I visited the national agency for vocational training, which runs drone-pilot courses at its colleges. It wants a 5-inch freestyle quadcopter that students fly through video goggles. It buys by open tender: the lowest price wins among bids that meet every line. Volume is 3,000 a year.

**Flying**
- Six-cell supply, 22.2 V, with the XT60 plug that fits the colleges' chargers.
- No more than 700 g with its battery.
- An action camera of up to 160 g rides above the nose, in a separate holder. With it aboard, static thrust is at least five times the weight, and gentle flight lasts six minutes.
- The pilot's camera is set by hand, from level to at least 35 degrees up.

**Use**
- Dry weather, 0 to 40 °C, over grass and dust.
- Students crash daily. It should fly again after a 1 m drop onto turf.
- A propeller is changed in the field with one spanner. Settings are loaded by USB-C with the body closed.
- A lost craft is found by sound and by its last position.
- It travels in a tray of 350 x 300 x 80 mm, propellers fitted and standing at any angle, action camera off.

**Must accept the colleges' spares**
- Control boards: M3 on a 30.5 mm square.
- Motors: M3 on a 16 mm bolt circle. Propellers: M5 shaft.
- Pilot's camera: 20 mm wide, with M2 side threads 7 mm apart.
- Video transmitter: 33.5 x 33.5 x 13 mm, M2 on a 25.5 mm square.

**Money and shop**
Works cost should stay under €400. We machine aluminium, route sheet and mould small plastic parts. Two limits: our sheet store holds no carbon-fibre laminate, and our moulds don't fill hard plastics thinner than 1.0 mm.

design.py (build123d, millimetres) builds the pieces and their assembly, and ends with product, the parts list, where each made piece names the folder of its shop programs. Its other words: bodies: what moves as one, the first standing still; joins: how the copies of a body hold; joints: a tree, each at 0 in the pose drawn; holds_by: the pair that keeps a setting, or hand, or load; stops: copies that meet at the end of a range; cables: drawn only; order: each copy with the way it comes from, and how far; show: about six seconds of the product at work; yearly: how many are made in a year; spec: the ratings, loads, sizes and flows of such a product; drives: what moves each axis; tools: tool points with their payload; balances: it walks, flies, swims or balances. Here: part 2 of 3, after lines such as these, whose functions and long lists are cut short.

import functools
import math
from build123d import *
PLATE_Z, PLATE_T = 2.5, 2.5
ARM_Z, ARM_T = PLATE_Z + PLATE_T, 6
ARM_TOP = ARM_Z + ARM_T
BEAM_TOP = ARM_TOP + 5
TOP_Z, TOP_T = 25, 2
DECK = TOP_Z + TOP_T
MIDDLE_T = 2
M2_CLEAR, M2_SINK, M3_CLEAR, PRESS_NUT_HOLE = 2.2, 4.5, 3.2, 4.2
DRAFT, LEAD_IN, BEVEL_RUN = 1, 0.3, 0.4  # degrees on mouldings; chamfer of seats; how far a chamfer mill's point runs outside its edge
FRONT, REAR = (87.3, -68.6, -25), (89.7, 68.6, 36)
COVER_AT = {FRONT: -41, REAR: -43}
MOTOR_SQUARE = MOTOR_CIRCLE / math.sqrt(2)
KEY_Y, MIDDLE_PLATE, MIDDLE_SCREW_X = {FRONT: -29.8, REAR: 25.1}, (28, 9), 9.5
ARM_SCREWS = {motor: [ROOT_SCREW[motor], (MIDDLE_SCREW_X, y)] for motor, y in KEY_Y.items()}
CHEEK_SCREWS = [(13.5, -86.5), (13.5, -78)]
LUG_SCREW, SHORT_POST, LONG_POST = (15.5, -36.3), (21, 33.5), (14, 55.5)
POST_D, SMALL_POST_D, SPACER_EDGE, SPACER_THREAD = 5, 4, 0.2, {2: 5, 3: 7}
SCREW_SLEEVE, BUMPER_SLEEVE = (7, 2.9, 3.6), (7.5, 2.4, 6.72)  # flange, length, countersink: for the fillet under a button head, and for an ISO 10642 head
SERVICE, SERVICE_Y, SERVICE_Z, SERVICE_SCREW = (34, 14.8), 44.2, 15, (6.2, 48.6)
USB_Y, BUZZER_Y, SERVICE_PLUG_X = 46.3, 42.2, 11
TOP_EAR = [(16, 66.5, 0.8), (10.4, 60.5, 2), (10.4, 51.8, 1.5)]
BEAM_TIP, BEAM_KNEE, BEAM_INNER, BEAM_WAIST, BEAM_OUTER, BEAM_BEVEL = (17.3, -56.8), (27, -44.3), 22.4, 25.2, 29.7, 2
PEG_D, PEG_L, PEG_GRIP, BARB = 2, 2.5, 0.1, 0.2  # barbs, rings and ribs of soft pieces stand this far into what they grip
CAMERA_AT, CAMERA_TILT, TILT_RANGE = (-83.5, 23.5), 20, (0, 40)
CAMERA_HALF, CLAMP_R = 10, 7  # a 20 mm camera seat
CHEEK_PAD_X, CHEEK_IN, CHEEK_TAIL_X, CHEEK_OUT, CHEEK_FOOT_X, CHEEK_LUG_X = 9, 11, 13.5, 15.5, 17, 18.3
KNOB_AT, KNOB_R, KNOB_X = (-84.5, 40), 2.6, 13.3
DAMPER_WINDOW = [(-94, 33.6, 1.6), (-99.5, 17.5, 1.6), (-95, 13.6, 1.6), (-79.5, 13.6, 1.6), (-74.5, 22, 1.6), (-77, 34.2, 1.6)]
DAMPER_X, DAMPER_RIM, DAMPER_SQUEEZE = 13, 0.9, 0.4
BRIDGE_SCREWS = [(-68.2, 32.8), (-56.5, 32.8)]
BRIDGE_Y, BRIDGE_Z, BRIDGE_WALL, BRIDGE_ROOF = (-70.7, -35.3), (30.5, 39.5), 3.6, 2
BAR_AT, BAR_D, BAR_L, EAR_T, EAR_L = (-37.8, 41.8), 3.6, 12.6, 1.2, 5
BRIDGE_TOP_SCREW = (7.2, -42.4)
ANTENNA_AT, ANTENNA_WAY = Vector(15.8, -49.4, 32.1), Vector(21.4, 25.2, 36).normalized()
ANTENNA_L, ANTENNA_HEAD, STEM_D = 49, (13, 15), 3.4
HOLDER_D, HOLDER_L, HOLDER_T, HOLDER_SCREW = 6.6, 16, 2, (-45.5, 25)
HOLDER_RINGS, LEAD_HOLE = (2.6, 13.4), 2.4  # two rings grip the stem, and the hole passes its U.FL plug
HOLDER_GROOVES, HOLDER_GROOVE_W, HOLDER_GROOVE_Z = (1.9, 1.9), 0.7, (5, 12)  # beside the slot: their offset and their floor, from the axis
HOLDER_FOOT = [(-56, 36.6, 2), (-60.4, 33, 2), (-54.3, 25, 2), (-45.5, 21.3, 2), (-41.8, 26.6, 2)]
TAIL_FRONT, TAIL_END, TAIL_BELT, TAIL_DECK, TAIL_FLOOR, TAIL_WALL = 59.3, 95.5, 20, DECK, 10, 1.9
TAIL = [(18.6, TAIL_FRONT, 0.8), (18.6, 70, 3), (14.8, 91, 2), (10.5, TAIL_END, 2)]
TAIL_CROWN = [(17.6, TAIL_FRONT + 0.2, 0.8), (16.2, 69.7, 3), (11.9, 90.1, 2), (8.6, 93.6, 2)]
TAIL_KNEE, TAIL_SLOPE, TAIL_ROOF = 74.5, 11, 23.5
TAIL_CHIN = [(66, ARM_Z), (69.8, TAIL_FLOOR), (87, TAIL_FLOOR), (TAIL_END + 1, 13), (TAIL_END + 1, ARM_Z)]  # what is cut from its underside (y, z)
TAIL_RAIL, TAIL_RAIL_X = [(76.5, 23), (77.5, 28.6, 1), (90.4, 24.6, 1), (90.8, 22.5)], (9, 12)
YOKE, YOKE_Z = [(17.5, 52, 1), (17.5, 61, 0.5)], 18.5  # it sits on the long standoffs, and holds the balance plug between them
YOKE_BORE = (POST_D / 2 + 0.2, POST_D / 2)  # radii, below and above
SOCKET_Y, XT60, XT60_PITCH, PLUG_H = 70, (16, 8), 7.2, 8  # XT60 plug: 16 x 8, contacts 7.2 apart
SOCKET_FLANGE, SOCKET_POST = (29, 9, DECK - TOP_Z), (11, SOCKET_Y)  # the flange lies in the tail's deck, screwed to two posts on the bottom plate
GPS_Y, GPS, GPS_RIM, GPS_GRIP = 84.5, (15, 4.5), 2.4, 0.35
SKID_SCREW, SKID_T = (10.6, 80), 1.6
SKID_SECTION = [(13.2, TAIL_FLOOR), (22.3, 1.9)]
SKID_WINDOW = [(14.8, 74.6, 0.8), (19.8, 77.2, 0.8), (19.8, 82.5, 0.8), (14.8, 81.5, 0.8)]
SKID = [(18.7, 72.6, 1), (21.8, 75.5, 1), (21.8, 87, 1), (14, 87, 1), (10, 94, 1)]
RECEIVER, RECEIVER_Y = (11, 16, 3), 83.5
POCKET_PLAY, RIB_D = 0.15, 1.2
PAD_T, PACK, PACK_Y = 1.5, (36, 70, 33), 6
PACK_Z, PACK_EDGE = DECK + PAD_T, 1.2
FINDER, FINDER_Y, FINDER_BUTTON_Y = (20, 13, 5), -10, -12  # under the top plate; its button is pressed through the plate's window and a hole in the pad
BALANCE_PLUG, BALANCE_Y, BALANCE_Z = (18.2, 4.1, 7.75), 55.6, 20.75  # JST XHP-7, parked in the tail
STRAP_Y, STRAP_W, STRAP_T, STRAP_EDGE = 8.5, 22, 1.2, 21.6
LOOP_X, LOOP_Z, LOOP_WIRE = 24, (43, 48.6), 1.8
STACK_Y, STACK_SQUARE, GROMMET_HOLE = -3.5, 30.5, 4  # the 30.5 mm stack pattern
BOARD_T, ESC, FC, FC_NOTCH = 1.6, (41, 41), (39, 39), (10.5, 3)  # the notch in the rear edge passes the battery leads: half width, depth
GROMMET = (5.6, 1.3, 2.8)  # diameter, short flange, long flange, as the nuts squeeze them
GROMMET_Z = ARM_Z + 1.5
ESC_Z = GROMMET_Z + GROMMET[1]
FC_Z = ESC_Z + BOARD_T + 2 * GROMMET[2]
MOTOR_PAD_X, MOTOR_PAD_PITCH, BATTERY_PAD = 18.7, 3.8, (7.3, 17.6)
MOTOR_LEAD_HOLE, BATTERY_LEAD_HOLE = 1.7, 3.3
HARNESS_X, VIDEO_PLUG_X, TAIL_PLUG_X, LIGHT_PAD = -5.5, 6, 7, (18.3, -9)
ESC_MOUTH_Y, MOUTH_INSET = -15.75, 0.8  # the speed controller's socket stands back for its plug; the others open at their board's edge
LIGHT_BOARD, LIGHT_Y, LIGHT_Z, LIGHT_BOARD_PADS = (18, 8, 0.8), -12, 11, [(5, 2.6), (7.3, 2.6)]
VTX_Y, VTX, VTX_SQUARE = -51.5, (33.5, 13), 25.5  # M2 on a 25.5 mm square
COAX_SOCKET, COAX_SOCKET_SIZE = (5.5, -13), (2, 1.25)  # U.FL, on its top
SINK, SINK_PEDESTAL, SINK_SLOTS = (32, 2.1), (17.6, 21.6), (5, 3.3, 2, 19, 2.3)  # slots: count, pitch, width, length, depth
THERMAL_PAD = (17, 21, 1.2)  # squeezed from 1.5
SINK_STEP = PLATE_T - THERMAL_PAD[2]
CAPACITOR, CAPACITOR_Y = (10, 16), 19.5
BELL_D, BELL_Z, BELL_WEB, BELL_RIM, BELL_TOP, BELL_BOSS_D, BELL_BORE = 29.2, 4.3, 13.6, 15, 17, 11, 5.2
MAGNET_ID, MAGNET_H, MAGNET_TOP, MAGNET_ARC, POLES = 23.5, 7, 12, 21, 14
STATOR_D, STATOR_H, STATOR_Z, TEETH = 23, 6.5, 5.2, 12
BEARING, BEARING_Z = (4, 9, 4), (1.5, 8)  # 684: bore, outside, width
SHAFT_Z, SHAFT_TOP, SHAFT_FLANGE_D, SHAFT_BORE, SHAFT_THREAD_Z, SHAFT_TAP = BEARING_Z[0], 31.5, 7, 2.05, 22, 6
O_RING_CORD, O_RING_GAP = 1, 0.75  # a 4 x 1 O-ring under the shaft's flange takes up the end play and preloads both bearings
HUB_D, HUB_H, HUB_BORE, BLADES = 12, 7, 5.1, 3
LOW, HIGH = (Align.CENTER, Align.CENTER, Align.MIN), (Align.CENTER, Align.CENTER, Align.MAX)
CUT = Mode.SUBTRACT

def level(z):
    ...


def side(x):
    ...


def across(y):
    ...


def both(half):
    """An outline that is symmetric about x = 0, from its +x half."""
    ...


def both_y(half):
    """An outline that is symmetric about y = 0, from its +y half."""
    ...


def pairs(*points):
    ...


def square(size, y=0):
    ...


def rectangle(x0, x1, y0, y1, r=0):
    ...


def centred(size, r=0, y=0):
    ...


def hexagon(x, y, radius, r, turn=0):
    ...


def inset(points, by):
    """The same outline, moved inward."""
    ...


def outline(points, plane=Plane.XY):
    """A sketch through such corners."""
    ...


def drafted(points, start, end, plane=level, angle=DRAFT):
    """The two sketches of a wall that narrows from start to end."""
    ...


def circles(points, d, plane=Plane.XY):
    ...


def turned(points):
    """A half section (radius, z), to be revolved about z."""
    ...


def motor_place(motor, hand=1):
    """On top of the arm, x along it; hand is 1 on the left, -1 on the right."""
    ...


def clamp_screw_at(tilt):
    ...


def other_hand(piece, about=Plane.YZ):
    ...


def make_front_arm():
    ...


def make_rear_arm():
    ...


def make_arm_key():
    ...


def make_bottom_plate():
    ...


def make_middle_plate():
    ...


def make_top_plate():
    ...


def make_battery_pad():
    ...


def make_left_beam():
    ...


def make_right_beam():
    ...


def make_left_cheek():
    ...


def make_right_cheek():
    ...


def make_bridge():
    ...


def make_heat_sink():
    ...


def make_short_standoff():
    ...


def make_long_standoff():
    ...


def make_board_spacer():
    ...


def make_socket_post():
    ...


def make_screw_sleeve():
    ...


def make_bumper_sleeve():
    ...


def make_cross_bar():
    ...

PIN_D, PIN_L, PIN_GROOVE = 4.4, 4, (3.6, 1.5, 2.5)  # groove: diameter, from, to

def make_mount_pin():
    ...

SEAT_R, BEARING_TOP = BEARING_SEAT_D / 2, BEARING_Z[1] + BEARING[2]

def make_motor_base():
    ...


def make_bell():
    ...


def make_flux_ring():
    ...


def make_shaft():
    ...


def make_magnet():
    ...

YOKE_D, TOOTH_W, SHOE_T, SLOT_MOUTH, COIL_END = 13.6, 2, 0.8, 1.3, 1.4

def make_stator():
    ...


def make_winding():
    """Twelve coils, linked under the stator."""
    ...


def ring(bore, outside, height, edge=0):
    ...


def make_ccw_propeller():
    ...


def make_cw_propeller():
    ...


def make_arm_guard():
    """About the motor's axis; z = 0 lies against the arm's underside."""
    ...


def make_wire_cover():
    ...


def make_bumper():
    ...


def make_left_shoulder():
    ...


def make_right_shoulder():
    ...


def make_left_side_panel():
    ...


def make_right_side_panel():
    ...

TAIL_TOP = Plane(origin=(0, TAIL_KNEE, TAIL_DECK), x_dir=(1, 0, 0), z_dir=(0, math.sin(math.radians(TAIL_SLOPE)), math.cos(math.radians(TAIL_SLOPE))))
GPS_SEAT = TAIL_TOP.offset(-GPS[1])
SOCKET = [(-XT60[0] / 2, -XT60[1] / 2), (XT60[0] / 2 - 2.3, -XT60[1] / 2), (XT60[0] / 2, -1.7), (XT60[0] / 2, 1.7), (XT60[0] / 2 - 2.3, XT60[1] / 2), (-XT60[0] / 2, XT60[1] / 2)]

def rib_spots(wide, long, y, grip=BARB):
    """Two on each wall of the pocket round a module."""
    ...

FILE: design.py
def tail_room():
    """The hollow of the tail, open below and to the front."""
    belt = inset(both([(TAIL[0][0] - 7, TAIL_FRONT - 4), (TAIL[0][0] - 7, TAIL_FRONT + 0.5, 0.3), (TAIL[0][0], TAIL_FRONT + 0.5, 3), *TAIL[1:]]), TAIL_WALL)
    with BuildPart() as part:
        loft(drafted(belt, ARM_Z, TAIL_ROOF, angle=DRAFT), ruled=True)
        extrude(outline(both([(20, ARM_Z), (20, TAIL_BELT - 3), (14.5, TAIL_ROOF)]), across(50)), -50, mode=Mode.INTERSECT)
        under = GPS_SEAT.offset(-1.2)
        knee, end = (under.from_local_coords((0, y)) for y in (1.2, 30))
        extrude(outline([(50, 0), (50, TAIL_ROOF), (knee.Y - 0.2, TAIL_ROOF), (knee.Y, knee.Z), (end.Y, end.Z), (end.Y, 0)], side(0)), 20, both=True, mode=Mode.INTERSECT)
    return part.part


def gps_pocket():
    """Its floor is tilted, and its front wall stands upright for the mould."""
    half, y, high = GPS[0] / 2 + POCKET_PLAY, GPS_Y - TAIL_KNEE, 2 * GPS[1]
    mouth, lean = half + high * math.tan(math.radians(DRAFT)), high * math.tan(math.radians(TAIL_SLOPE))
    return [outline(rectangle(-half, half, y - half, y + half, 1), GPS_SEAT), outline(rectangle(-mouth, mouth, y - mouth - lean, y + half, 1), GPS_SEAT.offset(high))]


def make_tail():
    gps_y, (plug_w, plug_l, _) = GPS_Y - TAIL_KNEE, BALANCE_PLUG
    with BuildPart() as part:
        loft(drafted(both(TAIL), TAIL_BELT, ARM_Z), ruled=True)
        loft([outline(both(TAIL), level(TAIL_BELT)), outline(both(TAIL_CROWN), level(TAIL_DECK))], ruled=True)
        extrude(outline(rectangle(-20, 20, 0, 30), TAIL_TOP), 10, mode=CUT)
        extrude(outline(TAIL_CHIN, side(0)), 20, both=True, mode=CUT)
        for x in (TAIL_RAIL_X[0], -TAIL_RAIL_X[1]):
            extrude(outline(TAIL_RAIL, side(x)), TAIL_RAIL_X[1] - TAIL_RAIL_X[0])
        add(tail_room(), mode=CUT)
        with Locations(*[(x, y, TAIL_FLOOR) for x, y in pairs(SKID_SCREW)]):
            Cone(2.25, 2.45, 11, align=LOW)
            Cone(0.85, 0.75, 5.5, align=LOW, mode=CUT)  # for a 2.2 tapping screw
        # the yoke, with the top plate's ears lying on it
        for end in (TAIL_DECK, YOKE_Z):
            loft(drafted(both(YOKE), TAIL_BELT, end), ruled=True)
        extrude(outline(inset(both([(25, 45), (25, TOP_EAR[0][1]), TOP_EAR[0][:2], *TOP_EAR[1:]]), -0.2), level(TOP_Z)), 5, mode=CUT)
        with Locations(*above(TOP_Z, pairs(LONG_POST))):
            Cone(*YOKE_BORE, TOP_Z - ARM_Z, align=HIGH, mode=CUT)
        loft(drafted(inset(centred(BALANCE_PLUG, y=BALANCE_Y), -0.1), BALANCE_Z, TAIL_DECK, angle=-DRAFT), ruled=True, mode=CUT)
        extrude(circles(rib_spots(plug_w, plug_l, BALANCE_Y), RIB_D, level(BALANCE_Z)), TOP_Z - BALANCE_Z, taper=DRAFT)
        # the battery socket's flange lies on a ledge, and its posts pass through it
        extrude(outline(inset(centred(SOCKET_FLANGE, 4, SOCKET_Y), -0.1), level(TOP_Z)), 5, mode=CUT)
        extrude(outline(inset([(x, y + SOCKET_Y) for x, y in SOCKET], -0.1), level(TOP_Z)), TAIL_BELT - TOP_Z, mode=CUT)
        extrude(circles(pairs(SOCKET_POST), SMALL_POST_D + 0.3, level(TOP_Z)), TAIL_ROOF - TOP_Z, mode=CUT)
        # the GPS module's pocket, with a low rim behind and a way for the lead
        loft(gps_pocket(), ruled=True, mode=CUT)
        extrude(outline(rectangle(-TAIL_RAIL_X[0] + 1.5, TAIL_RAIL_X[0] - 1.5, gps_y, gps_y + 20), GPS_SEAT.offset(GPS_RIM)), GPS[1], mode=CUT)
        spots = sorted(rib_spots(GPS[0], GPS[0], gps_y, GPS_GRIP), key=lambda spot: spot[1])
        extrude(circles(spots[:-2], RIB_D, GPS_SEAT), GPS[1] - 1, dir=(0, 0, 1))
        extrude(circles(spots[-2:], RIB_D, GPS_SEAT), GPS_RIM - 0.2)
        extrude(outline(rectangle(-2.5, 2.5, GPS_Y - 7, GPS_Y - 4, 1), level(15)), 10, mode=CUT)
    return part.part


def skid_face(shift):
    """The section of all that lies under the skid's upper face, moved by shift."""
    (x0, z0), (x1, z1) = SKID_SECTION
    slope = (z1 - z0) / (x1 - x0)
    knee = x0 + shift * math.tan(math.atan(-slope) / 2)
    return outline(both([(40, -30), (40, z0 + shift + (40 - knee) * slope), (knee, z0 + shift)]), across(60))


def make_tail_skid():
    wide, long, high = RECEIVER
    with BuildPart() as part:
        extrude(skid_face(0), -40)
        extrude(skid_face(-SKID_T), -40, mode=CUT)
        extrude(outline(both(SKID), level(-5)), 20, mode=Mode.INTERSECT)
        for hand in (1, -1):
            extrude(outline([(hand * x, y, r) for x, y, r in SKID_WINDOW]), 20, mode=CUT)  # for the tie of a wire antenna, where one is fitted
        seat = rectangle(-wide / 2, wide / 2, RECEIVER_Y - long / 2, RECEIVER_Y + long / 2, 0.5)
        extrude(outline(inset(seat, -1.2), level(TAIL_FLOOR)), high - 0.5)
        extrude(outline(inset(seat, -POCKET_PLAY), level(TAIL_FLOOR)), high - 0.5, mode=CUT)
        extrude(circles(rib_spots(wide, long, RECEIVER_Y), RIB_D, level(TAIL_FLOOR)), high - 1)
        extrude(circles(pairs(SKID_SCREW), 2.4), TAIL_FLOOR, mode=CUT)
    return part.part


ANTENNA = Plane(ANTENNA_AT, x_dir=Vector(1, 0, 0).cross(ANTENNA_WAY), z_dir=ANTENNA_WAY)


def holder_bore():
    r = STEM_D / 2
    rings = [point for z in HOLDER_RINGS for point in ((r, z - 0.8), (r - BARB, z), (r, z + 0.8))]
    return outline([(0, -12), (LEAD_HOLE / 2, -12), (LEAD_HOLE / 2, 0), (r, 0), *rings, (r, HOLDER_L), (0, HOLDER_L)], Plane(ANTENNA_AT, x_dir=ANTENNA.x_dir, z_dir=-ANTENNA.y_dir))


@functools.cache
def make_left_antenna_holder():
    axis, section = Axis(ANTENNA_AT, ANTENNA_WAY), Plane(ANTENNA_AT, x_dir=ANTENNA.x_dir, z_dir=-ANTENNA.y_dir)
    with BuildPart() as part:
        revolve(outline([(0, -6), (HOLDER_D / 2, -6), (HOLDER_D / 2, HOLDER_L - 2), (HOLDER_D / 2 - 1, HOLDER_L), (0, HOLDER_L)], section), axis)
        split(bisect_by=side(CHEEK_TAIL_X))
        extrude(outline(HOLDER_FOOT, side(CHEEK_TAIL_X)), HOLDER_T)
        revolve(holder_bore(), axis, mode=CUT)
        extrude(outline(rectangle(-0.8, 0.8, *HOLDER_GROOVE_Z, 0.5), section), HOLDER_D, both=True, mode=CUT)
        for x, floor in pairs(*both_y([HOLDER_GROOVES])):
            extrude(outline(rectangle(x - HOLDER_GROOVE_W / 2, x + HOLDER_GROOVE_W / 2, *HOLDER_GROOVE_Z, 0.3), section.offset(floor)), floor, mode=CUT)
        extrude(circles([BRIDGE_SCREWS[1], HOLDER_SCREW], M2_CLEAR, side(0)), 20, mode=CUT)
    return part.part


def make_right_antenna_holder():
    return other_hand(make_left_antenna_holder())


@functools.cache
def make_left_damper():
    with BuildPart() as part:
        extrude(outline(inset(DAMPER_WINDOW, -DAMPER_RIM), side(CAMERA_HALF)), CHEEK_IN - CAMERA_HALF)
        extrude(outline(DAMPER_WINDOW, side(CAMERA_HALF)), DAMPER_X - CAMERA_HALF)
        with BuildSketch(side(0)):
            with BuildLine():
                way = ThreePointArc(*(clamp_screw_at(tilt) for tilt in (TILT_RANGE[0], CAMERA_TILT, TILT_RANGE[1])))
            SlotArc(way, 2.1)
            with Locations(CAMERA_AT):
                Circle(1.05)
        extrude(amount=20, mode=CUT)
    return part.part


def make_right_damper():
    return other_hand(make_left_damper())


# ================================================================ boards
NOTCH_Y = FC[1] / 2 - FC_NOTCH[1]
ESC_SHAPE, SERVICE_SHAPE, LIGHT_SHAPE = centred(ESC, 3), centred(SERVICE, 1), centred(LIGHT_BOARD, 1)
FC_SHAPE = both([*centred(FC, 3)[1:3], (FC_NOTCH[0], FC[1] / 2, 1), (FC_NOTCH[0], NOTCH_Y, 1)])


def stack_board(shape):
    with BuildPart() as part:
        extrude(outline(shape), BOARD_T)
        extrude(circles(square(STACK_SQUARE), GROMMET_HOLE), BOARD_T, mode=CUT)
    return part.part


def make_speed_controller():
    with BuildPart() as part:
        add(stack_board(ESC_SHAPE))
        extrude(circles(pairs(*[(MOTOR_PAD_X, (k - 2.5) * MOTOR_PAD_PITCH) for k in range(6)]), MOTOR_LEAD_HOLE), BOARD_T, mode=CUT)
        extrude(circles(pairs(BATTERY_PAD), BATTERY_LEAD_HOLE), BOARD_T, mode=CUT)
    return part.part


def make_flight_controller():
    return stack_board(FC_SHAPE)


def make_service_board():
    with BuildPart() as part:
        extrude(outline(SERVICE_SHAPE), BOARD_T)
        extrude(circles(pairs((SERVICE_SCREW[0], SERVICE_SCREW[1] - SERVICE_Y)), M2_CLEAR), BOARD_T, mode=CUT)
    return part.part


def make_light_board():
    with BuildPart() as part:
        extrude(outline(LIGHT_SHAPE), LIGHT_BOARD[2])
    return part.part


# ================================================================ bought parts
def screw(d, length, head, high, key, kind="cap"):
    r, rim = d / 2, head / 2
    shank = [(0, -length), (r - 0.12 * d, -length), (r, 0.12 * d - length)]
    top = 0 if kind == "countersunk" else high
    crown = {"cap": [(r, 0), (rim, 0), (rim, 0.9 * high), (rim - 0.1 * high, high)], "button": [(r, 0), (rim, 0), (rim, 0.15 * high), (0.86 * rim, 0.55 * high, 0.5 * d), (0.45 * rim, high)], "countersunk": [(r, -high), (rim, 0)]}[kind]
    with BuildPart() as part:
        revolve(turned([*shank, *crown, (0, top)]), Axis.Z)
        extrude(outline(hexagon(0, 0, key / math.sqrt(3), 0), level(top)), -0.55 * high, mode=CUT)
    return part.part


def make_propeller_nut():
    with BuildPart() as part:
        extrude(outline(hexagon(0, 0, 8 / math.sqrt(3), 0)), 4.8)
        revolve(turned([(0, 0), (4.7, 0), (4.7, 4.3), (4, 4.8), (0, 4.8)]), Axis.Z, mode=Mode.INTERSECT)
        revolve(turned([(0, 0), (5.4, 0), (5.4, 0.8), (3.8, 1.6), (3.8, 6.6, 1), (0, 6.6)]), Axis.Z)
        Cylinder(2.5, 7, align=LOW, mode=CUT)
    return part.part


def make_stack_nut():
    with BuildPart() as part:
        extrude(outline(hexagon(0, 0, 5.5 / math.sqrt(3), 0)), 2.4)
        Cone(2.6, 2.2, 4, align=LOW)
        Cylinder(1.5, 4, align=LOW, mode=CUT)
    return part.part


def make_o_ring():
    with BuildPart() as part:
        Torus((BEARING[0] + O_RING_CORD) / 2, O_RING_CORD / 2)
    return part.part


def make_press_nut():
    with BuildPart() as part:
        revolve(turned([(1.5, -0.9), (2.1, -0.9), (2.1, 0), (3.15, 0), (3.15, 1.5), (1.5, 1.5)]), Axis.Z)
    return part.part


def make_grommet():
    d, short, long = GROMMET
    with BuildPart() as part:
        add(ring(3.05, d, short + BOARD_T + long))
        revolve(turned(rectangle(GROMMET_HOLE / 2, d, short, short + BOARD_T)), Axis.Z, mode=CUT)
    return part.part


def make_camera():
    """About its pivot; it looks along -y."""
    with BuildPart() as part:
        extrude(outline(rectangle(-4.5, 9.5, -11.5, 11.5, 2.5), side(0)), CAMERA_HALF, both=True)
        revolve(outline([(0, -4), (8, -4), (8, -8.5), (9.9, -9.5), (9.9, -15.4), (9.3, -16), (8.4, -16), (7.6, -14.8), (0, -14.8)]), Axis.Y)
        for hand in (1, -1):
            extrude(circles([(0, 0), (0, -CLAMP_R)], 2, side(hand * CAMERA_HALF)), -hand * 3, mode=CUT)  # M2
    return part.part


def make_camera_lens():
    with BuildPart() as part:
        revolve(outline([(0, -14.8), (7.4, -14.8), (7.4, -15), (3, -15.9, 20), (0, -15.9)]), Axis.Y)
    return part.part


def make_video_transmitter():
    size, high = VTX
    with BuildPart() as part:
        extrude(outline(rectangle(-size / 2, size / 2, -size / 2, size / 2, 2.5)), high)
        with Locations((0, 0, high)):
            with GridLocations(2.4, 0, 7, 1):
                Box(1.2, 20, 0.8, align=HIGH, mode=CUT)
        extrude(circles(pairs(COAX_SOCKET), COAX_SOCKET_SIZE[0], level(high)), COAX_SOCKET_SIZE[1])
        extrude(circles(square(VTX_SQUARE), 2), 5, mode=CUT)  # M2
    return part.part


def make_antenna():
    d, long = ANTENNA_HEAD
    neck = ANTENNA_L - long
    with BuildPart() as part:
        revolve(turned([(0, 0), (STEM_D / 2, 0), (STEM_D / 2, neck - 3), (2.5, neck - 3, 0.5), (2.5, neck), (d / 2, neck, 1.8), (d / 2, ANTENNA_L, 0.8), (0, ANTENNA_L)]), Axis.Z)
    return part.part


def make_battery():
    wide, long, high = PACK
    with BuildPart() as part:
        Box(wide, long, high, align=LOW)
        fillet(part.edges().filter_by(Axis.Z).group_by(Axis.Y)[-1], 6)
        fillet(part.edges().filter_by(Axis.Z).group_by(Axis.Y)[0], 2)
        fillet(part.faces().filter_by(Plane.XY).edges(), PACK_EDGE)
        extrude(outline(rectangle(-7, 10, high - 6, high - 0.1, 2.5), across(long / 2 - 3)), -10)  # the leads' sleeve
    return part.part


def make_battery_socket():
    """z = 0 is its mouth, level with the tail's deck."""
    with BuildPart() as part:
        extrude(outline(SOCKET), -13)
        extrude(outline(centred(SOCKET_FLANGE, 4)), -SOCKET_FLANGE[2])
        extrude(outline(inset(SOCKET, 0.8)), -7.5, mode=CUT)
        extrude(circles(pairs((XT60_PITCH / 2, 0)), 3.5, level(-7.5)), 7)
        extrude(circles(pairs((XT60_PITCH / 2, 0)), 4.2, level(-13)), -3.6)
        with Locations(*pairs((SOCKET_POST[0], 0))):
            CounterSinkHole(M2_CLEAR / 2, M2_SINK / 2, counter_sink_angle=90)
    return part.part


def make_battery_plug():
    with BuildPart() as part:
        extrude(outline(SOCKET), PLUG_H)
        extrude(outline(inset(SOCKET, 0.8)), -7.3)
        extrude(circles(pairs((XT60_PITCH / 2, 0)), 3.5), -7.3, mode=CUT)
        extrude(circles(pairs((XT60_PITCH / 2, 0)), 5.4, level(PLUG_H)), 1)
        with Locations(*[(-1, y, 3.8) for y in (-XT60[1] / 2, XT60[1] / 2)]):
            Box(10, 0.8, 4.4, mode=CUT)
    return part.part


def make_balance_plug():
    with BuildPart() as part:
        Box(*BALANCE_PLUG, align=LOW)
        with Locations((0, 0, BALANCE_PLUG[2])):
            Box(19.8, 4.8, 0.8, align=HIGH)
    return part.part


STRAP_INSIDE = both([(STRAP_EDGE, TOP_Z, 0.2), (STRAP_EDGE, DECK + 0.2), (PACK[0] / 2 - 0.15, PACK_Z + PACK[2], PACK_EDGE + 0.1)])


def make_strap():
    with BuildPart() as part:
        extrude(outline(inset(STRAP_INSIDE, -STRAP_T), across(0)), STRAP_W / 2, both=True)
        extrude(outline(STRAP_INSIDE, across(0)), STRAP_W / 2, both=True, mode=CUT)
    return part.part


def strap_layer(keep, eye):
    """The strap's outer layer, where it lies within keep, with its eye round one bar of the loop."""
    with BuildPart() as part:
        extrude(outline(inset(STRAP_INSIDE, -2.5 * STRAP_T), across(0)), STRAP_W / 2, both=True)
        extrude(keep, 40, both=True, mode=Mode.INTERSECT)
        extrude(circles([(LOOP_X, eye)], LOOP_WIRE + 2.6, across(0)), STRAP_W / 2, both=True)
        extrude(circles([(LOOP_X, eye)], LOOP_WIRE, across(0)), STRAP_W, both=True, mode=CUT)
        extrude(outline(inset(STRAP_INSIDE, -STRAP_T), across(0)), STRAP_W, both=True, mode=CUT)
    return part.part


def make_strap_end():
    return strap_layer(outline(rectangle(0, 30, TOP_Z + 0.5, LOOP_Z[0]), across(0)), LOOP_Z[0])


def make_strap_tongue():
    return strap_layer(outline([(-16, -STRAP_W / 2, 10.9), (30, -STRAP_W / 2), (30, STRAP_W / 2), (-16, STRAP_W / 2, 10.9)], level(LOOP_Z[1] + 40)), LOOP_Z[1])


def make_strap_loop():
    half = STRAP_W / 2 + 2.6
    way = outline(rectangle(-half, half, *LOOP_Z, 2), side(LOOP_X)).wire()
    with BuildPart() as part:
        sweep(circles([(LOOP_X, LOOP_Z[0])], LOOP_WIRE, across(0)), way)
    return part.part


def make_capacitor():
    d, long = CAPACITOR
    with BuildPart() as part:
        revolve(turned([(0, 0), (d / 2, 0, 0.6), (d / 2, 1.6), (d / 2 - 0.4, 2.2), (d / 2, 2.8), (d / 2, long, 0.6), (0, long)]), Axis.Z)
    return part.part


def make_thermal_pad():
    with BuildPart() as part:
        Box(*THERMAL_PAD, align=LOW)
        fillet(part.edges().filter_by(Axis.Z), 2)
    return part.part


def make_receiver():
    wide, long, high = RECEIVER
    with BuildPart() as part:
        extrude(outline(rectangle(-wide / 2, wide / 2, -long / 2, long / 2, 0.5)), high)
        with Locations((0, long / 2 - 3, high)):
            Box(3.2, 3.2, 4, align=LOW)  # ceramic antenna
    return part.part


def make_finder():
    """z = 0 lies against the top plate, and the button stands in the plate's window."""
    with BuildPart() as part:
        Box(*FINDER, align=HIGH)
        with Locations((0, FINDER_BUTTON_Y - FINDER_Y, 0)):
            Cylinder(1.5, 1, align=LOW)
    return part.part


def make_gps():
    size, high = GPS
    with BuildPart() as part:
        extrude(outline(rectangle(-size / 2, size / 2, -size / 2, size / 2, 1)), high)
        extrude(outline(rectangle(-6, 6, -6, 6, 1.5)), high + 0.3)  # patch antenna
    return part.part


# ================================================================ places
MOTORS = [(REAR, -1), (FRONT, -1), (REAR, 1), (FRONT, 1)]  # rotors 1 to 4
MOTOR_PLACES = [motor_place(*m) for m in MOTORS]
BLADE_ANGLES = [80, 108, 30, 45]
ROTOR_PLACES = [Pos(m.position) * Rot(0, 0, angle) for m, angle in zip(MOTOR_PLACES, BLADE_ANGLES)]
CAMERA_PLACE = Pos(0, *CAMERA_AT) * Rot(-CAMERA_TILT, 0, 0)
FROM_BELOW = Rot(180, 0, 0)


def arm_places(motor):
    left = Pos(0, 0, -ARM_TOP) * motor_place(motor)
    return [Pos(0, 0, ARM_Z + ARM_T / 2) * turn * left for turn in (Rot(0, 0, 0), Rot(0, 180, 0))]


def from_sides(x, *points):
    """Heads outward, left then right for each (y, z)."""
    return [Pos(hand * x, y, z) * Rot(0, hand * 90, 0) for y, z in points for hand in (1, -1)]


def under(z, points):
    return [Pos(x, y, z) * FROM_BELOW for x, y in points]


def above(z, points):
    return [Pos(x, y, z) for x, y in points]


if __name__ == "__main__":
    front_arm, rear_arm, guard, cover = make_front_arm(), make_rear_arm(), make_arm_guard(), make_wire_cover()
    base, stator, winding, bell, flux_ring, magnet, shaft = make_motor_base(), make_stator(), make_winding(), make_bell(), make_flux_ring(), make_magnet(), make_shaft()
    outer_ring, inner_ring, washer = ring(6, BEARING[1], BEARING[2], 0.15), ring(BEARING[0], 5.6, BEARING[2], 0.15), ring(2.6, 5.5, 0.5)
    cw, ccw, propeller_nut = make_cw_propeller(), make_ccw_propeller(), make_propeller_nut()
    short_standoff, long_standoff, mount_pin = make_short_standoff(), make_long_standoff(), make_mount_pin()
    press_nut, stack_nut, grommet, antenna, light_board = make_press_nut(), make_stack_nut(), make_grommet(), make_antenna(), make_light_board()
    m3 = {length: screw(3, length, 5.7, 1.65, 2, "button") for length in (6, 8, 12, 18, 20)}
    m2 = {length: screw(2, length, 3.8, 2, 1.5) for length in (5, 6, 8, 10)}
    bumper_screw, shaft_screw = screw(3, 10, 6.72, 1.86, 2, "countersunk"), screw(2.5, 4, 4.7, 1.5, 1.5, "button")
    sink_screw, skid_screw = screw(2, 8, 4.5, 1.24, 1.3, "countersunk"), screw(2.2, 6.5, 4.2, 1.8, 1.5, "button")
    socket_screw, accessory_screw = screw(2, 6, 4.5, 1.24, 1.3, "countersunk"), screw(1.6, 4, 3, 1.6, 1.5)
    motor_screw, o_ring = screw(3, 12, 5.7, 1.65, 2, "button"), make_o_ring()
    board_spacer, socket_post, screw_sleeve, bumper_sleeve = make_board_spacer(), make_socket_post(), make_screw_sleeve(), make_bumper_sleeve()
    middle_plate, arm_key, stack = make_middle_plate(), make_arm_key(), square(STACK_SQUARE, STACK_Y)
    assembly = Compound(children=[
        Pos(0, 0, PLATE_Z) * make_bottom_plate(),  # Bottom plate-1
        *[Pos(0, y, ARM_TOP) * middle_plate for y in KEY_Y.values()],  # Middle plate
        Pos(0, 0, TOP_Z) * make_top_plate(),  # Top plate-1
        Pos(0, FINDER_Y, TOP_Z) * make_finder(),  # Finder-1
        *[place * front_arm for place in arm_places(FRONT)],  # Front arm
        *[place * rear_arm for place in arm_places(REAR)],  # Rear arm
        *[Pos(0, y, ARM_Z) * arm_key for y in KEY_Y.values()],  # Arm key
        Pos() * make_left_beam(),  # Left beam-1
        Pos() * make_right_beam(),  # Right beam-1
        *[place * press_nut for place in above(ARM_Z, stack) + above(ARM_TOP + MIDDLE_T, pairs(ARM_SCREWS[FRONT][1], ARM_SCREWS[REAR][1]))],  # Press nut
        *[place * m3[12] for place in under(PLATE_Z, pairs(*ARM_SCREWS[FRONT], *ARM_SCREWS[REAR]))],  # Arm screw
        *[place * m3[20] for place in under(PLATE_Z, stack)],  # Stack screw
        *[place * m3[18] for place in under(PLATE_Z, pairs(SHORT_POST))],  # Beam screw
        *[place * short_standoff for place in above(BEAM_TOP, pairs(SHORT_POST))],  # Short standoff
        *[place * long_standoff for place in above(ARM_Z, pairs(LONG_POST))],  # Long standoff
        *[place * m3[8] for place in under(PLATE_Z, pairs(LONG_POST)) + above(DECK, pairs(LUG_SCREW, LONG_POST))],  # Frame screw
        *[place * m3[6] for place in above(DECK, pairs(SHORT_POST))],  # Short screw
        *[m * Pos(0, 0, -ARM_T) * guard for m in MOTOR_PLACES],  # Arm guard
        *[motor_place(motor, hand) * Pos(COVER_AT[motor], 0, 0) * cover for motor, hand in MOTORS],  # Wire cover
        *[m * place * motor_screw for m in MOTOR_PLACES for place in under(-ARM_T - SCREW_SLEEVE[1], square(MOTOR_SQUARE))],  # Motor screw
        *[m * place * screw_sleeve for m in MOTOR_PLACES for place in under(-ARM_T, square(MOTOR_SQUARE))],  # Screw sleeve
        *[m * base for m in MOTOR_PLACES],  # Motor base
        *[m * stator for m in MOTOR_PLACES],  # Stator

        *[m * winding for m in MOTOR_PLACES],  # Winding
        *[m * Pos(0, 0, z) * outer_ring for m in MOTOR_PLACES for z in BEARING_Z],  # Bearing outer ring
        *[m * Pos(0, 0, z) * inner_ring for m in ROTOR_PLACES for z in BEARING_Z],  # Bearing inner ring
        *[m * bell for m in ROTOR_PLACES],  # Bell
        *[m * flux_ring for m in ROTOR_PLACES],  # Flux ring
        *[m * Rot(0, 0, 360 * k / POLES - MAGNET_ARC / 2) * magnet for m in ROTOR_PLACES for k in range(POLES)],  # Magnet
        *[m * shaft for m in ROTOR_PLACES],  # Shaft
        *[m * Pos(0, 0, BEARING_TOP + O_RING_GAP / 2) * o_ring for m in ROTOR_PLACES],  # O-ring
        *[m * Pos(0, 0, SHAFT_Z - 0.5) * washer for m in ROTOR_PLACES],  # Shaft washer
        *[m * Pos(0, 0, SHAFT_Z - 0.5) * FROM_BELOW * shaft_screw for m in ROTOR_PLACES],  # Shaft screw
        *[m * Pos(0, 0, BELL_TOP) * cw for m in ROTOR_PLACES[::3]],  # CW propeller
        *[m * Pos(0, 0, BELL_TOP) * ccw for m in ROTOR_PLACES[1:3]],  # CCW propeller
        *[m * Pos(0, 0, BELL_TOP + HUB_H) * propeller_nut for m in ROTOR_PLACES],  # Propeller nut
        Pos(0, STACK_Y, ESC_Z) * make_speed_controller(),  # Speed controller-1
        Pos(0, STACK_Y, FC_Z) * make_flight_controller(),  # Flight controller-1
        *[place * grommet for place in above(GROMMET_Z, stack) + under(FC_Z + BOARD_T + GROMMET[1], stack)],  # Grommet
        *[place * stack_nut for place in above(FC_Z + BOARD_T + GROMMET[1], stack)],  # Stack nut
        Pos(0, CAPACITOR_Y, ARM_TOP + MIDDLE_T + CAPACITOR[0] / 2) * Rot(-90, 0, 0) * make_capacitor(),  # Capacitor-1
        Pos(0, SERVICE_Y, SERVICE_Z) * make_service_board(),  # Service board-1
        *[place * board_spacer for place in above(ARM_Z, pairs(SERVICE_SCREW))],  # Board spacer
        *[place * socket_post for place in above(ARM_Z, pairs(SOCKET_POST))],  # Socket post
        *[place * m2[6] for place in under(PLATE_Z, pairs(SERVICE_SCREW, SOCKET_POST))],  # Spacer screw
        *[place * m2[5] for place in above(SERVICE_Z + BOARD_T, pairs(SERVICE_SCREW))],  # Board screw
        *[Location(Plane((hand * BEAM_WAIST, LIGHT_Y, LIGHT_Z), x_dir=(0, hand, 0), z_dir=(hand, 0, 0))) * light_board for hand in (1, -1)],  # Light board
        Pos(0, VTX_Y, ARM_Z) * make_video_transmitter(),  # Video transmitter-1
        Pos(0, VTX_Y, PLATE_Z) * make_heat_sink(),  # Heat sink-1
        Pos(0, VTX_Y, PLATE_Z + SINK_STEP) * make_thermal_pad(),  # Thermal pad-1
        *[place * sink_screw for place in under(PLATE_Z - SINK[1], square(VTX_SQUARE, VTX_Y))],  # Heat sink screw
        Pos() * make_left_cheek(),  # Left cheek-1
        Pos() * make_right_cheek(),  # Right cheek-1
        Pos() * make_left_damper(),  # Left damper-1
        Pos() * make_right_damper(),  # Right damper-1
        CAMERA_PLACE * make_camera(),  # Camera-1
        CAMERA_PLACE * make_camera_lens(),  # Camera lens-1
        *[place * m2[5] for place in from_sides(DAMPER_X - DAMPER_SQUEEZE, CAMERA_AT, clamp_screw_at(CAMERA_TILT))],  # Camera screw
        Pos() * make_bridge(),  # Bridge-1
        Pos(-BAR_L / 2, *BAR_AT) * Rot(0, 90, 0) * make_cross_bar(),  # Cross bar-1
        *[place * mount_pin for place in from_sides(CHEEK_IN - PIN_L, KNOB_AT)],  # Mount pin
        *[place * m2[6] for place in from_sides(KNOB_X, KNOB_AT) + from_sides(CHEEK_TAIL_X + HOLDER_T, HOLDER_SCREW)],  # Cage screw
        *[place * m2[5] for place in from_sides(BAR_L / 2 + EAR_T, BAR_AT)],  # Bar screw
        *[place * accessory_screw for place in above(BRIDGE_Z[1], pairs(BRIDGE_TOP_SCREW))],  # Accessory screw
        *[place * socket_screw for place in above(TAIL_DECK, pairs(SOCKET_POST))],  # Socket screw
        *[place * m2[8] for place in from_sides(CHEEK_TAIL_X, BRIDGE_SCREWS[0])],  # Bridge screw
        *[place * m2[10] for place in from_sides(CHEEK_TAIL_X + HOLDER_T, BRIDGE_SCREWS[1])],  # Holder screw
        Pos() * make_left_antenna_holder(),  # Left antenna holder-1
        Pos() * make_right_antenna_holder(),  # Right antenna holder-1
        *[Location(Plane((hand * ANTENNA_AT.X, ANTENNA_AT.Y, ANTENNA_AT.Z), z_dir=(hand * ANTENNA_WAY.X, ANTENNA_WAY.Y, ANTENNA_WAY.Z))) * antenna for hand in (1, -1)],  # Antenna
        Pos() * make_bumper(),  # Bumper-1
        *[place * bumper_sleeve for place in under(PLATE_Z, pairs(*CHEEK_SCREWS))],  # Bumper sleeve
        *[place * bumper_screw for place in under(PLATE_Z - BUMPER_SLEEVE[1], pairs(*CHEEK_SCREWS))],  # Bumper screw
        Pos() * make_left_shoulder(),  # Left shoulder-1
        Pos() * make_right_shoulder(),  # Right shoulder-1
        Pos() * make_left_side_panel(),  # Left side panel-1
        Pos() * make_right_side_panel(),  # Right side panel-1
        Pos() * make_tail(),  # Tail-1
        Pos() * make_tail_skid(),  # Tail skid-1
        *[place * skid_screw for place in under(TAIL_FLOOR - SKID_T, pairs(SKID_SCREW))],  # Skid screw
        Pos(0, RECEIVER_Y, TAIL_FLOOR) * make_receiver(),  # Receiver-1
        Location(GPS_SEAT) * Pos(0, GPS_Y - TAIL_KNEE, 0) * make_gps(),  # GPS module-1
        Pos(0, SOCKET_Y, TAIL_DECK) * make_battery_socket(),  # Battery socket-1
        Pos(0, SOCKET_Y, TAIL_DECK) * make_battery_plug(),  # Battery plug-1
        Pos(0, PACK_Y, DECK) * make_battery_pad(),  # Battery pad-1
        Pos(0, PACK_Y, PACK_Z) * make_battery(),  # Battery-1
        Pos(0, BALANCE_Y, BALANCE_Z) * make_balance_plug(),  # Balance plug-1
        Pos(0, STRAP_Y, 0) * make_strap(),  # Strap-1
        Pos(0, STRAP_Y, 0) * make_strap_end(),  # Strap end-1
        Pos(0, STRAP_Y, 0) * make_strap_tongue(),  # Strap tongue-1
        Pos(0, STRAP_Y, 0) * make_strap_loop(),  # Strap loop-1
    ])


# ================================================================ product
def made(name, material, finish, **more):
    return {name: {"folder": name.lower().replace(" ", "_"), "material": material, "finish": finish, **more}}


def handed(name, material, finish):
    return made(f"Left {name}", material, finish) | made(f"Right {name}", material, finish)


def tapped(d, pitch, start, end):
    return {"male": False, "d": d, "pitch": pitch, "from": list(start), "to": list(end)}


LAMINATE = "phenolic laminate"
ALLOY, CARBON, YELLOW, BLACK = "aluminium 7075-T6", "#2b2d30 plastic", "#e6d21e plastic", "#202124 plastic"
GUNMETAL, GREY, STEEL = "#55585d anodised aluminium", "#6d7378 plastic", "blackened steel"
STATOR = "wound brushless stator 2306.5 12N14P 1800 KV 25 V 40 A"
CAMERA = "HD FPV camera 20 mm 4K 3.3 V 1 W"
BATTERY = "LiPo battery pack 6S 22.2 V 1100 mAh 120C, 240C burst, with XT60 plug and balance lead"
STRAP = "hook-and-loop battery strap 22 x 250 with steel loop"

PIECES = {
    **made("Bottom plate", LAMINATE, CARBON), **made("Middle plate", LAMINATE, CARBON), **made("Top plate", LAMINATE, CARBON),
    **made("Front arm", LAMINATE, CARBON), **made("Rear arm", LAMINATE, CARBON), **made("Arm key", LAMINATE, CARBON),
    **handed("beam", ALLOY, "#9a9fa5 anodised aluminium"), **handed("cheek", ALLOY, GUNMETAL), **made("Bridge", ALLOY, GUNMETAL),
    **made("Heat sink", "aluminium 6061-T6", GUNMETAL), **made("Cross bar", "aluminium 6061-T6", "aluminium"), **made("Mount pin", "aluminium 6061-T6", "aluminium"),
    **made("Short standoff", "aluminium 6061-T6", GUNMETAL), **made("Long standoff", "aluminium 6061-T6", GUNMETAL),
    **made("Board spacer", "aluminium 6061-T6", GUNMETAL), **made("Socket post", "aluminium 6061-T6", GUNMETAL), **made("Screw sleeve", ALLOY, "aluminium"), **made("Bumper sleeve", ALLOY, "aluminium"),
    **made("Motor base", ALLOY, "#34363a anodised aluminium"), **made("Bell", ALLOY, "#3c3e43 anodised aluminium"), **made("Flux ring", "mild steel S235", "zinc steel"), **made("Shaft", "stainless steel 420", "stainless steel"),
    **made("CW propeller", "PC", "clear"), **made("CCW propeller", "PC", "clear"),
    **made("Arm guard", "TPU", YELLOW), **made("Bumper", "TPU", YELLOW), **handed("shoulder", "TPU", YELLOW), **made("Tail", "TPU", YELLOW),
    **made("Tail skid", "TPU", BLACK), **handed("antenna holder", "TPU", "#34363a plastic"), **made("Wire cover", "ASA", BLACK), **handed("side panel", "TPU", GREY),
    **handed("damper", "silicone", "black rubber"), **made("Battery pad", "rubber EPDM", "black rubber"),
    **made("Speed controller", "FR4", BLACK), **made("Flight controller", "FR4", BLACK), **made("Service board", "FR4", BLACK), **made("Light board", "FR4", "white plastic"),
    "Stator": {"bought": STATOR, "material": "electrical steel M270-35A", "finish": "#3f6b46 paint", "grams": 7.5},
    "Winding": {"bought": STATOR, "material": "copper", "finish": "copper", "grams": 6},
    "Magnet": {"bought": "arc magnet N52SH 7 x 4.5 x 0.8", "finish": "nickel", "grams": 0.2},
    "Bearing outer ring": {"bought": "BEARING 684"}, "Bearing inner ring": {"bought": "BEARING 684"}, "O-ring": {"bought": "ORING 4x1"},
    "Shaft washer": {"bought": "brass shim washer 2.6 x 5.5 x 0.5", "material": "brass C260", "finish": "brass", "grams": 0.1},
    "Propeller nut": {"bought": "flanged nylon-insert locknut M5", "finish": STEEL, "grams": 1.6, "threads": [tapped(5, 0.8, (0, 0, 0), (0, 0, 6.6))]},
    "Shaft screw": {"bought": "ISO7380 M2.5x4"}, "Motor screw": {"bought": "ISO7380 M3x12", "finish": STEEL}, "Bumper screw": {"bought": "ISO10642 M3x10", "finish": STEEL},
    "Short screw": {"bought": "ISO7380 M3x6"}, "Frame screw": {"bought": "ISO7380 M3x8"}, "Arm screw": {"bought": "ISO7380 M3x12"}, "Beam screw": {"bought": "ISO7380 M3x18"}, "Stack screw": {"bought": "ISO7380 M3x20"},
    "Camera screw": {"bought": "ISO4762 M2x5", "finish": STEEL}, "Bar screw": {"bought": "ISO4762 M2x5"}, "Cage screw": {"bought": "ISO4762 M2x6", "finish": STEEL},
    "Bridge screw": {"bought": "ISO4762 M2x8", "finish": STEEL}, "Holder screw": {"bought": "ISO4762 M2x10", "finish": STEEL},
    "Spacer screw": {"bought": "ISO4762 M2x6", "finish": STEEL}, "Board screw": {"bought": "ISO4762 M2x5", "finish": STEEL},
    "Accessory screw": {"bought": "ISO4762 M1.6x4"}, "Socket screw": {"bought": "ISO10642 M2x6"}, "Heat sink screw": {"bought": "ISO10642 M2x8"}, "Skid screw": {"bought": "TAPPING 2.2x6.5"},
    "Press nut": {"bought": "CLINCH M3"},
    "Stack nut": {"bought": "ISO10511 M3"},
    "Thermal pad": {"bought": "silicone thermal pad 17 x 21 x 1.5, 6 W/mK", "material": "silicone", "finish": "#8d99a6 rubber", "grams": 1.5},
    "Grommet": {"bought": "silicone grommet M3 for a 4 mm hole", "material": "silicone", "finish": "#e6d21e rubber", "grams": 0.1},
    "Camera": {"bought": CAMERA, "finish": "#2c2d30 plastic", "grams": 15,
               "threads": [tapped(2, 0.4, (hand * CAMERA_HALF, 0, z), (hand * (CAMERA_HALF - 3), 0, z)) for hand in (1, -1) for z in (0, -CLAMP_R)]},
    "Camera lens": {"bought": CAMERA, "material": "glass", "finish": "#10181a plastic", "grams": 0.15},
    "Video transmitter": {"bought": "digital HD video transmitter 5.8 GHz 9 V 8 W", "material": "aluminium 6061-T6", "finish": "#77797d paint", "grams": 17,
                          "threads": [tapped(2, 0.4, (x, y, 0), (x, y, 5)) for x, y in square(VTX_SQUARE)]},
    "Antenna": {"bought": "5.8 GHz LHCP antenna with U.FL lead", "finish": "#2c2d30 plastic", "grams": 2.5},
    "Receiver": {"bought": "two-way 2.4 GHz radio receiver 5 V with ceramic antenna", "finish": BLACK, "grams": 1},
    "GPS module": {"bought": "GPS module 15 x 15 5 V", "finish": "#e4e2dc plastic", "grams": 3},
    "Finder": {"bought": "self-powered finder buzzer 20 x 13 x 5, 5 V, with LiPo cell and button", "finish": BLACK, "grams": 4},
    "Capacitor": {"bought": "low-ESR electrolytic capacitor 470 uF 35 V 10 x 16", "finish": BLACK, "grams": 2.2},
    "Battery socket": {"bought": "XT60 panel socket 60 A", "material": "PA6", "finish": "#e6c81e plastic", "grams": 5},
    "Battery": {"bought": BATTERY, "finish": "#26282b plastic", "grams": 185},
    "Battery plug": {"bought": "XT60 plug 60 A", "material": "PA6", "finish": "#eb9a1c plastic", "grams": 4},
    "Balance plug": {"bought": "JST XH plug, 7 ways", "material": "PA6", "finish": "white plastic", "grams": 0.5},
    "Strap": {"bought": STRAP, "material": "fabric", "finish": "#1c1d1f plastic", "grams": 3},
    "Strap end": {"bought": STRAP, "material": "fabric", "finish": "#efe01c plastic", "grams": 0.7},
    "Strap tongue": {"bought": STRAP, "material": "fabric", "finish": "#efe01c plastic", "grams": 1.3},
    "Strap loop": {"bought": STRAP, "material": "stainless steel 304", "finish": "chrome", "grams": 1.3},
}

UP, DOWN, LEFT, RIGHT = [0, 0, 1], [0, 0, -1], [1, 0, 0], [-1, 0, 0]
ROTORS = (1, 2, 3, 4)
PROPELLERS = {1: "CW propeller-1", 2: "CCW propeller-1", 3: "CCW propeller-2", 4: "CW propeller-2"}
ARMS = {1: "Rear arm-2", 2: "Front arm-2", 3: "Rear arm-1", 4: "Front arm-1"}
SIDES = [("Left", 1, LEFT, RIGHT), ("Right", 2, RIGHT, LEFT)]  # name, copy, outward, inward


def copies(name, *numbers):
    return [f"{name}-{n}" for n in numbers]


def share(name, count, k):
    """The k-th motor's copies of a piece."""
    return copies(name, *range((k - 1) * count + 1, k * count + 1))


def put(names, way=None, travel=30, **more):
    return {"put": [names] if isinstance(names, str) else names, **({"from": way, "travel": travel} if way else {}), **more}


def group(name, *steps):
    return {"group": name, "steps": list(steps)}


def motor_steps(k):
    (low_outer, high_outer), (low_inner, high_inner) = share("Bearing outer ring", 2, k), share("Bearing inner ring", 2, k)
    return [  # a finished bell is spun and trimmed with balancing putty to G6.3
        group(f"bell {k}", put(f"Bell-{k}"), put(f"Flux ring-{k}", DOWN), *(put(magnet, DOWN) for magnet in share("Magnet", POLES, k)), put(f"Shaft-{k}", DOWN, 40), put(f"O-ring-{k}", DOWN)),
        group(f"motor {k}", put(f"Motor base-{k}"), put([f"Stator-{k}", f"Winding-{k}"], UP), put([high_outer, high_inner], UP), put([low_outer, low_inner], DOWN),
              put(f"@bell {k}", UP), put(f"Shaft washer-{k}", DOWN), put(f"Shaft screw-{k}", DOWN)),
        group(f"guard {k}", put(f"Arm guard-{k}"), put(share("Screw sleeve", 4, k), DOWN)),
    ]


def motor_joins(k):
    return [[f"Stator-{k}", f"Motor base-{k}", "glue"], [f"Flux ring-{k}", f"Bell-{k}", "press"], [f"Shaft-{k}", f"Bell-{k}", "press"], [f"Wire cover-{k}", ARMS[k], "glue"],
            *([m, f"Flux ring-{k}", "glue"] for m in share("Magnet", POLES, k)),
            *([r, f"Motor base-{k}", "press"] for r in share("Bearing outer ring", 2, k)),
            *([s, f"Arm guard-{k}", "press"] for s in share("Screw sleeve", 4, k)),
            [f"Bearing inner ring-{2 * k}", f"Shaft-{k}", "press"]]  # the journal is a push fit in this ring, which its own balls hold


def cable(d, finish, *points, start="frame"):
    """A lead along straight runs, with a bend of a little over three diameters' radius at each corner."""
    spots = [Vector(p) for p in points]
    ways = [(b - a).normalized() for a, b in zip(spots, spots[1:])]
    through = [(spots[0], ways[0])]
    for spot, before, after in zip(spots[1:], ways, ways[1:]):
        reach = 3.3 * d * math.tan(math.radians(before.get_angle(after)) / 2)
        through += [(spot - before * reach, before), (spot + after * reach, after)]
    through.append((spots[-1], ways[-1]))
    return {"d": d, "finish": finish, "through": [["frame" if k else start, [round(v, 2) for v in p], [round(v, 3) for v in w]] for k, (p, w) in enumerate(through)]}


ESC_TOP, FC_TOP, VTX_TOP = ESC_Z + BOARD_T, FC_Z + BOARD_T, ARM_Z + VTX[1]
LEAD_WAYS = {  # for each left lead: the x and z where it leaves the arm's line, and its way past the grommet; the middle one rides on the others, 1.3 clear of the flight controller
    FRONT: [((18.6, 12), (18.3, -25.8, 12), (19.2, -18.6, 11)), ((19.3, 12.8), (20.2, -30.9, 13.4), (19.6, -13, 12.4)), ((21.2, 12), (21.4, -27.3, 12), (21.4, -10.2, 11.7))],
    REAR: [((17.2, 12.1), (19.5, 12.3, 10.8), (19.2, 10.2, 10.7)), ((20.2, 12.5), (19.7, 12.2, 12.8), (19.5, 6.7, 12.8)), ((21.6, 12), (21.2, 7.8, 11.6), (21.2, 2.9, 11.7))],
}


def mirrored(hand, way):
    return [(hand * x, y, z) for x, y, z in way]


def motor_lead(motor, hand, k):
    """Under the cover, through the beam's groove and along the beam to pad k, counted from the corner."""
    end = 1 if motor == REAR else -1
    along = lambda u, high: tuple((motor_place(motor) * Pos(u, end * (1 - k) * 1.85, high)).position)
    at_x = lambda x, z: along((x - along(0, 0)[0]) / math.cos(math.radians(motor[2])), z - ARM_TOP)
    turn, *past = LEAD_WAYS[motor][k]
    pad = (MOTOR_PAD_X + 0.5, STACK_Y + end * (2.5 - k) * MOTOR_PAD_PITCH, ESC_TOP + 0.95)
    return cable(1.8, "black rubber", *mirrored(hand, [along(-9.3, STATOR_Z - COIL_END), along(-12.5, 0.95), at_x(BEAM_KNEE[0], ARM_TOP + 0.95), at_x(*turn), *past, pad]))


def power_leads(hand, finish):
    """The pack's lead; the socket's, which passes under the service board and over the middle plate; and the capacitor's sleeved leg."""
    pole, (pad_x, pad_y), cup = XT60_PITCH / 2, BATTERY_PAD, TAIL_DECK - 14.8
    pack = [(pole, PACK_Y + PACK[1] / 2 + 7, PACK_Z + PACK[2] - 2.2), (pole, 76, 67), (pole, SOCKET_Y + 0.3, TAIL_DECK + PLUG_H + 1)]
    socket = [(pole, SOCKET_Y - 2, cup), (pole, 63, cup), (2, 53, 8), (2.1, 43.5, 8), (pad_x, 30.5, 17.2), (pad_x, 22.4, 17.2), (pad_x, STACK_Y + pad_y, ESC_TOP + 1.7)]
    leg = [(2.5, CAPACITOR_Y, 18), (2.5, 16.5, 17.3), (pad_x - 2.5, STACK_Y + pad_y, ESC_TOP + 0.55)]
    return [cable(d, finish, *mirrored(hand, way)) for d, way in ((3.4, pack), (3.4, socket), (1.1, leg))]


def ways(x, count):
    """The cores of a JST SH plug, 1 mm apart."""
    return [x + k - (count - 1) / 2 for k in range(count)]


PLUG_Z, SERVICE_PLUG_Z = FC_TOP + 1.5, SERVICE_Z + BOARD_T + 1.5
FC_FRONT, FC_REAR, FC_SIDE = STACK_Y - FC[1] / 2 + MOUTH_INSET, STACK_Y + NOTCH_Y - MOUTH_INSET, FC[0] / 2 - MOUTH_INSET  # the sockets' mouths


def harness_core(x):
    """Straight out of each plug, with a slack loop between them that lets the flight controller be lifted."""
    low, high = x, x + HARNESS_X
    return cable(0.8, "white plastic", (low, STACK_Y + ESC_MOUTH_Y, ESC_TOP + 1.5), (low, -23.7, ESC_TOP + 1.5), (low, -24.6, 15.2), (low - 2, -32.6, 16), (high + 1.5, -33, 23.6), (high, -26.9, PLUG_Z), (high, FC_FRONT, PLUG_Z))


def antenna_lead(hand):
    """It makes a slack loop behind its socket, which is open from above until the bridge goes in."""
    (x, y), z = COAX_SOCKET, VTX_TOP + COAX_SOCKET_SIZE[1] - 0.55
    way = [ANTENNA_AT, ANTENNA_AT - ANTENNA_WAY * 6.5, (3, -55.6, 24.6), (3, -44.5, 27.6), (x, -44.5, z), (x, VTX_Y + y + COAX_SOCKET_SIZE[0] / 2, z)]
    return cable(1.1, "black rubber", *mirrored(hand, way))


def light_lead(hand, core):
    """Over the beam and down to the light board's pad; core 0 is the 5 V."""
    (x, y), (along, up), face = LIGHT_PAD, LIGHT_BOARD_PADS[core], BEAM_WAIST + LIGHT_BOARD[2] + 0.35
    way = [(x, STACK_Y + y + 1 - 2 * core, FC_TOP + 0.35), (face + 0.2, LIGHT_Y - along + 1, BEAM_TOP + 1.7), (face, LIGHT_Y - along, LIGHT_Z + up)]
    return cable(0.7, ("#d8343c rubber", "black rubber")[core], *mirrored(hand, way))


def tail_lead(hand, *end):
    """Four cores: outside the battery lead, under the service board, and between the socket and its post."""
    way = [(TAIL_PLUG_X, FC_REAR, PLUG_Z), (TAIL_PLUG_X, 16.3, PLUG_Z), (14.5, 22, 17.3), (12, 31, 15.5), (9.8, 40, 12.3), (9.6, 50, 12.6), (7.4, 60, 12.6), (7.4, 75, 13.2), *end]
    return cable(1.4, "#c8c8c8 plastic", *mirrored(hand, way))


# Rails: pack 22.2 V (25.2 full), 140 A for seconds -> XT60 -> 12 AWG pair -> speed controller, with the 470 uF capacitor on its pads and a 33 V clamp.
#   Speed controller: four bridges of 40 V, 1.8 milliohm switches; each motor takes 20 A lasting and 35 A at most over three 20 AWG leads; its back EMF is the position sensor,
#   and the bridge its brake. Hot switches, shunts and copper lose 12 W at 4 x 20 A, and 37 W at 4 x 35 A: 45 K of rise in a burst of 10 s, on parts rated to 125 C.
#   The motors' path has no fuse: the flight controller limits its current by the shunts, to 60 A outside tested bursts, and sounds the buzzer, by a 4 kHz timer output, at 3.5 V a cell; the speed controller cuts off a stalled or shorted motor, and holds the rotors to 27,000 rpm.
#   Eight-wire harness: pack voltage behind a 2 A fuse, ground, four throttle signals, the current signal and a spare core -> flight controller.
#   Flight controller: 9 V 1.5 A -> the video transmitter's six-way lead (supply, ground, TX, RX, signal ground, S.Bus unused) -> transmitter, which feeds the camera over its coaxial lead; 5 V 1.5 A -> receiver, GPS module, buzzer, finder, light boards;
#   3.3 V 0.5 A -> processor, gyro, barometer, log memory, Bluetooth. An eight-core lead -> service board: USB behind a TVS array, boot button, buzzer.
#   Stop: the radio's arming switch and failsafe, through the receiver; the plug isolates.
CABLES = [
    *(motor_lead(motor, hand, k) for motor, hand in MOTORS for k in range(3)),
    *power_leads(-1, "#d8343c rubber"), *power_leads(1, "black rubber"),
    cable(2.6, "black rubber", (7.8, PACK_Y + PACK[1] / 2 + 7, PACK_Z + PACK[2] - 3), (7.8, 58, 58.5), (7.5, BALANCE_Y, BALANCE_Z + BALANCE_PLUG[2])),  # balance lead
    *(harness_core(x) for x in ways(0, 8)),
    *(cable(0.8, "#c8c8c8 plastic", (x, FC_FRONT, PLUG_Z), (x, -26, PLUG_Z), (x - 0.7, -34.5, 23.5), (x - 1, -38.5, VTX_TOP)) for x in ways(VIDEO_PLUG_X, 6)),  # 9 V and serial line to the transmitter
    cable(1.6, "black rubber", (CAMERA_PLACE * Pos(0, 9.5, 5)).position, (0, -67, 23), (0, -55, 29), (0, -47, VTX_TOP), start="camera"),
    antenna_lead(1), antenna_lead(-1),
    tail_lead(-1, (6.3, 78.5, 14.6), (3, 82, TAIL_FLOOR + RECEIVER[2] + 0.5)),  # receiver
    tail_lead(1, (6.4, 78.8, 14.2), (-0.5, 79, 16), (-0.5, 79, 21.7)),  # GPS module
    cable(1.8, "#c8c8c8 plastic", (FC_SIDE, STACK_Y, PLUG_Z), (25.85, STACK_Y, 19.4), (23.5, 15, 20.5), (SERVICE_PLUG_X + 1, 26, 20.5), (SERVICE_PLUG_X, 33, SERVICE_PLUG_Z),
          (SERVICE_PLUG_X, SERVICE_Y - SERVICE[1] / 2 + MOUTH_INSET, SERVICE_PLUG_Z)),  # service board, eight cores
    *(light_lead(hand, core) for hand in (1, -1) for core in (0, 1)),
    cable(1, "black rubber", (-17, STACK_Y + LIGHT_PAD[1], FC_TOP + 0.5), (-14, -5, 18.5), (-14, 5, 19.3), (-6.5, 5, 21), (-6.5, FINDER_Y + FINDER[1] / 2, 22.5)),  # finder: 5 V and ground, with slack for lifting the top plate
]

product = {
    "name": "5-inch FPV freestyle quadcopter",
    "yearly": 3000,
    "pieces": PIECES,
    "bodies": {
        "frame": ["Bottom plate-1"],
        **{f"rotor {k}": [*(f"{name}-{k}" for name in ("Bell", "Flux ring", "Shaft", "O-ring", "Shaft washer", "Shaft screw", "Propeller nut")), PROPELLERS[k], *share("Magnet", POLES, k), *share("Bearing inner ring", 2, k)] for k in ROTORS},
        "camera": ["Camera-1", "Camera lens-1", *copies("Camera screw", 1, 2, 3, 4)],
    },
    "joins": [
        *(join for k in ROTORS for join in motor_joins(k)),
        *([nut, "Bottom plate-1", "press"] for nut in copies("Press nut", 1, 2, 3, 4)), *([nut, f"Middle plate-{n}", "press"] for n in (1, 2) for nut in share("Press nut", 2, n + 2)),
        *([s, "Bumper-1", "press"] for s in copies("Bumper sleeve", 1, 2, 3, 4)),
        *(join for name, n, _, _ in SIDES for join in ([f"{name} shoulder-1", f"{name} beam-1", "press"], [f"{name} side panel-1", f"{name} beam-1", "press"],
                                                       [f"Light board-{n}", f"{name} beam-1", "glue"], [f"Antenna-{n}", f"{name} antenna holder-1", "press"])),
        ["Capacitor-1", "Middle plate-2", "glue"], ["Battery pad-1", "Top plate-1", "glue"], ["Finder-1", "Top plate-1", "glue"],  # pad, finder, wire covers and light boards are stuck on with tape
        *([f"Camera screw-{n}", "Camera-1", "glue"] for n in (1, 2, 3, 4)), *([f"Shaft screw-{k}", f"Shaft-{k}", "glue"] for k in ROTORS),  # thread locker, as on every screw in metal
        ["GPS module-1", "Tail-1", "press"], ["Receiver-1", "Tail skid-1", "press"], ["Balance plug-1", "Tail-1", "press"],
        ["Battery plug-1", "Battery socket-1", "press"],  # its sprung contacts hold it, and a hand pulls it
        ["Strap-1", "Battery-1", "tie"], ["Strap-1", "Top plate-1", "tie"],  # drawn tight through its loop, and closed by hook and loop
    ],
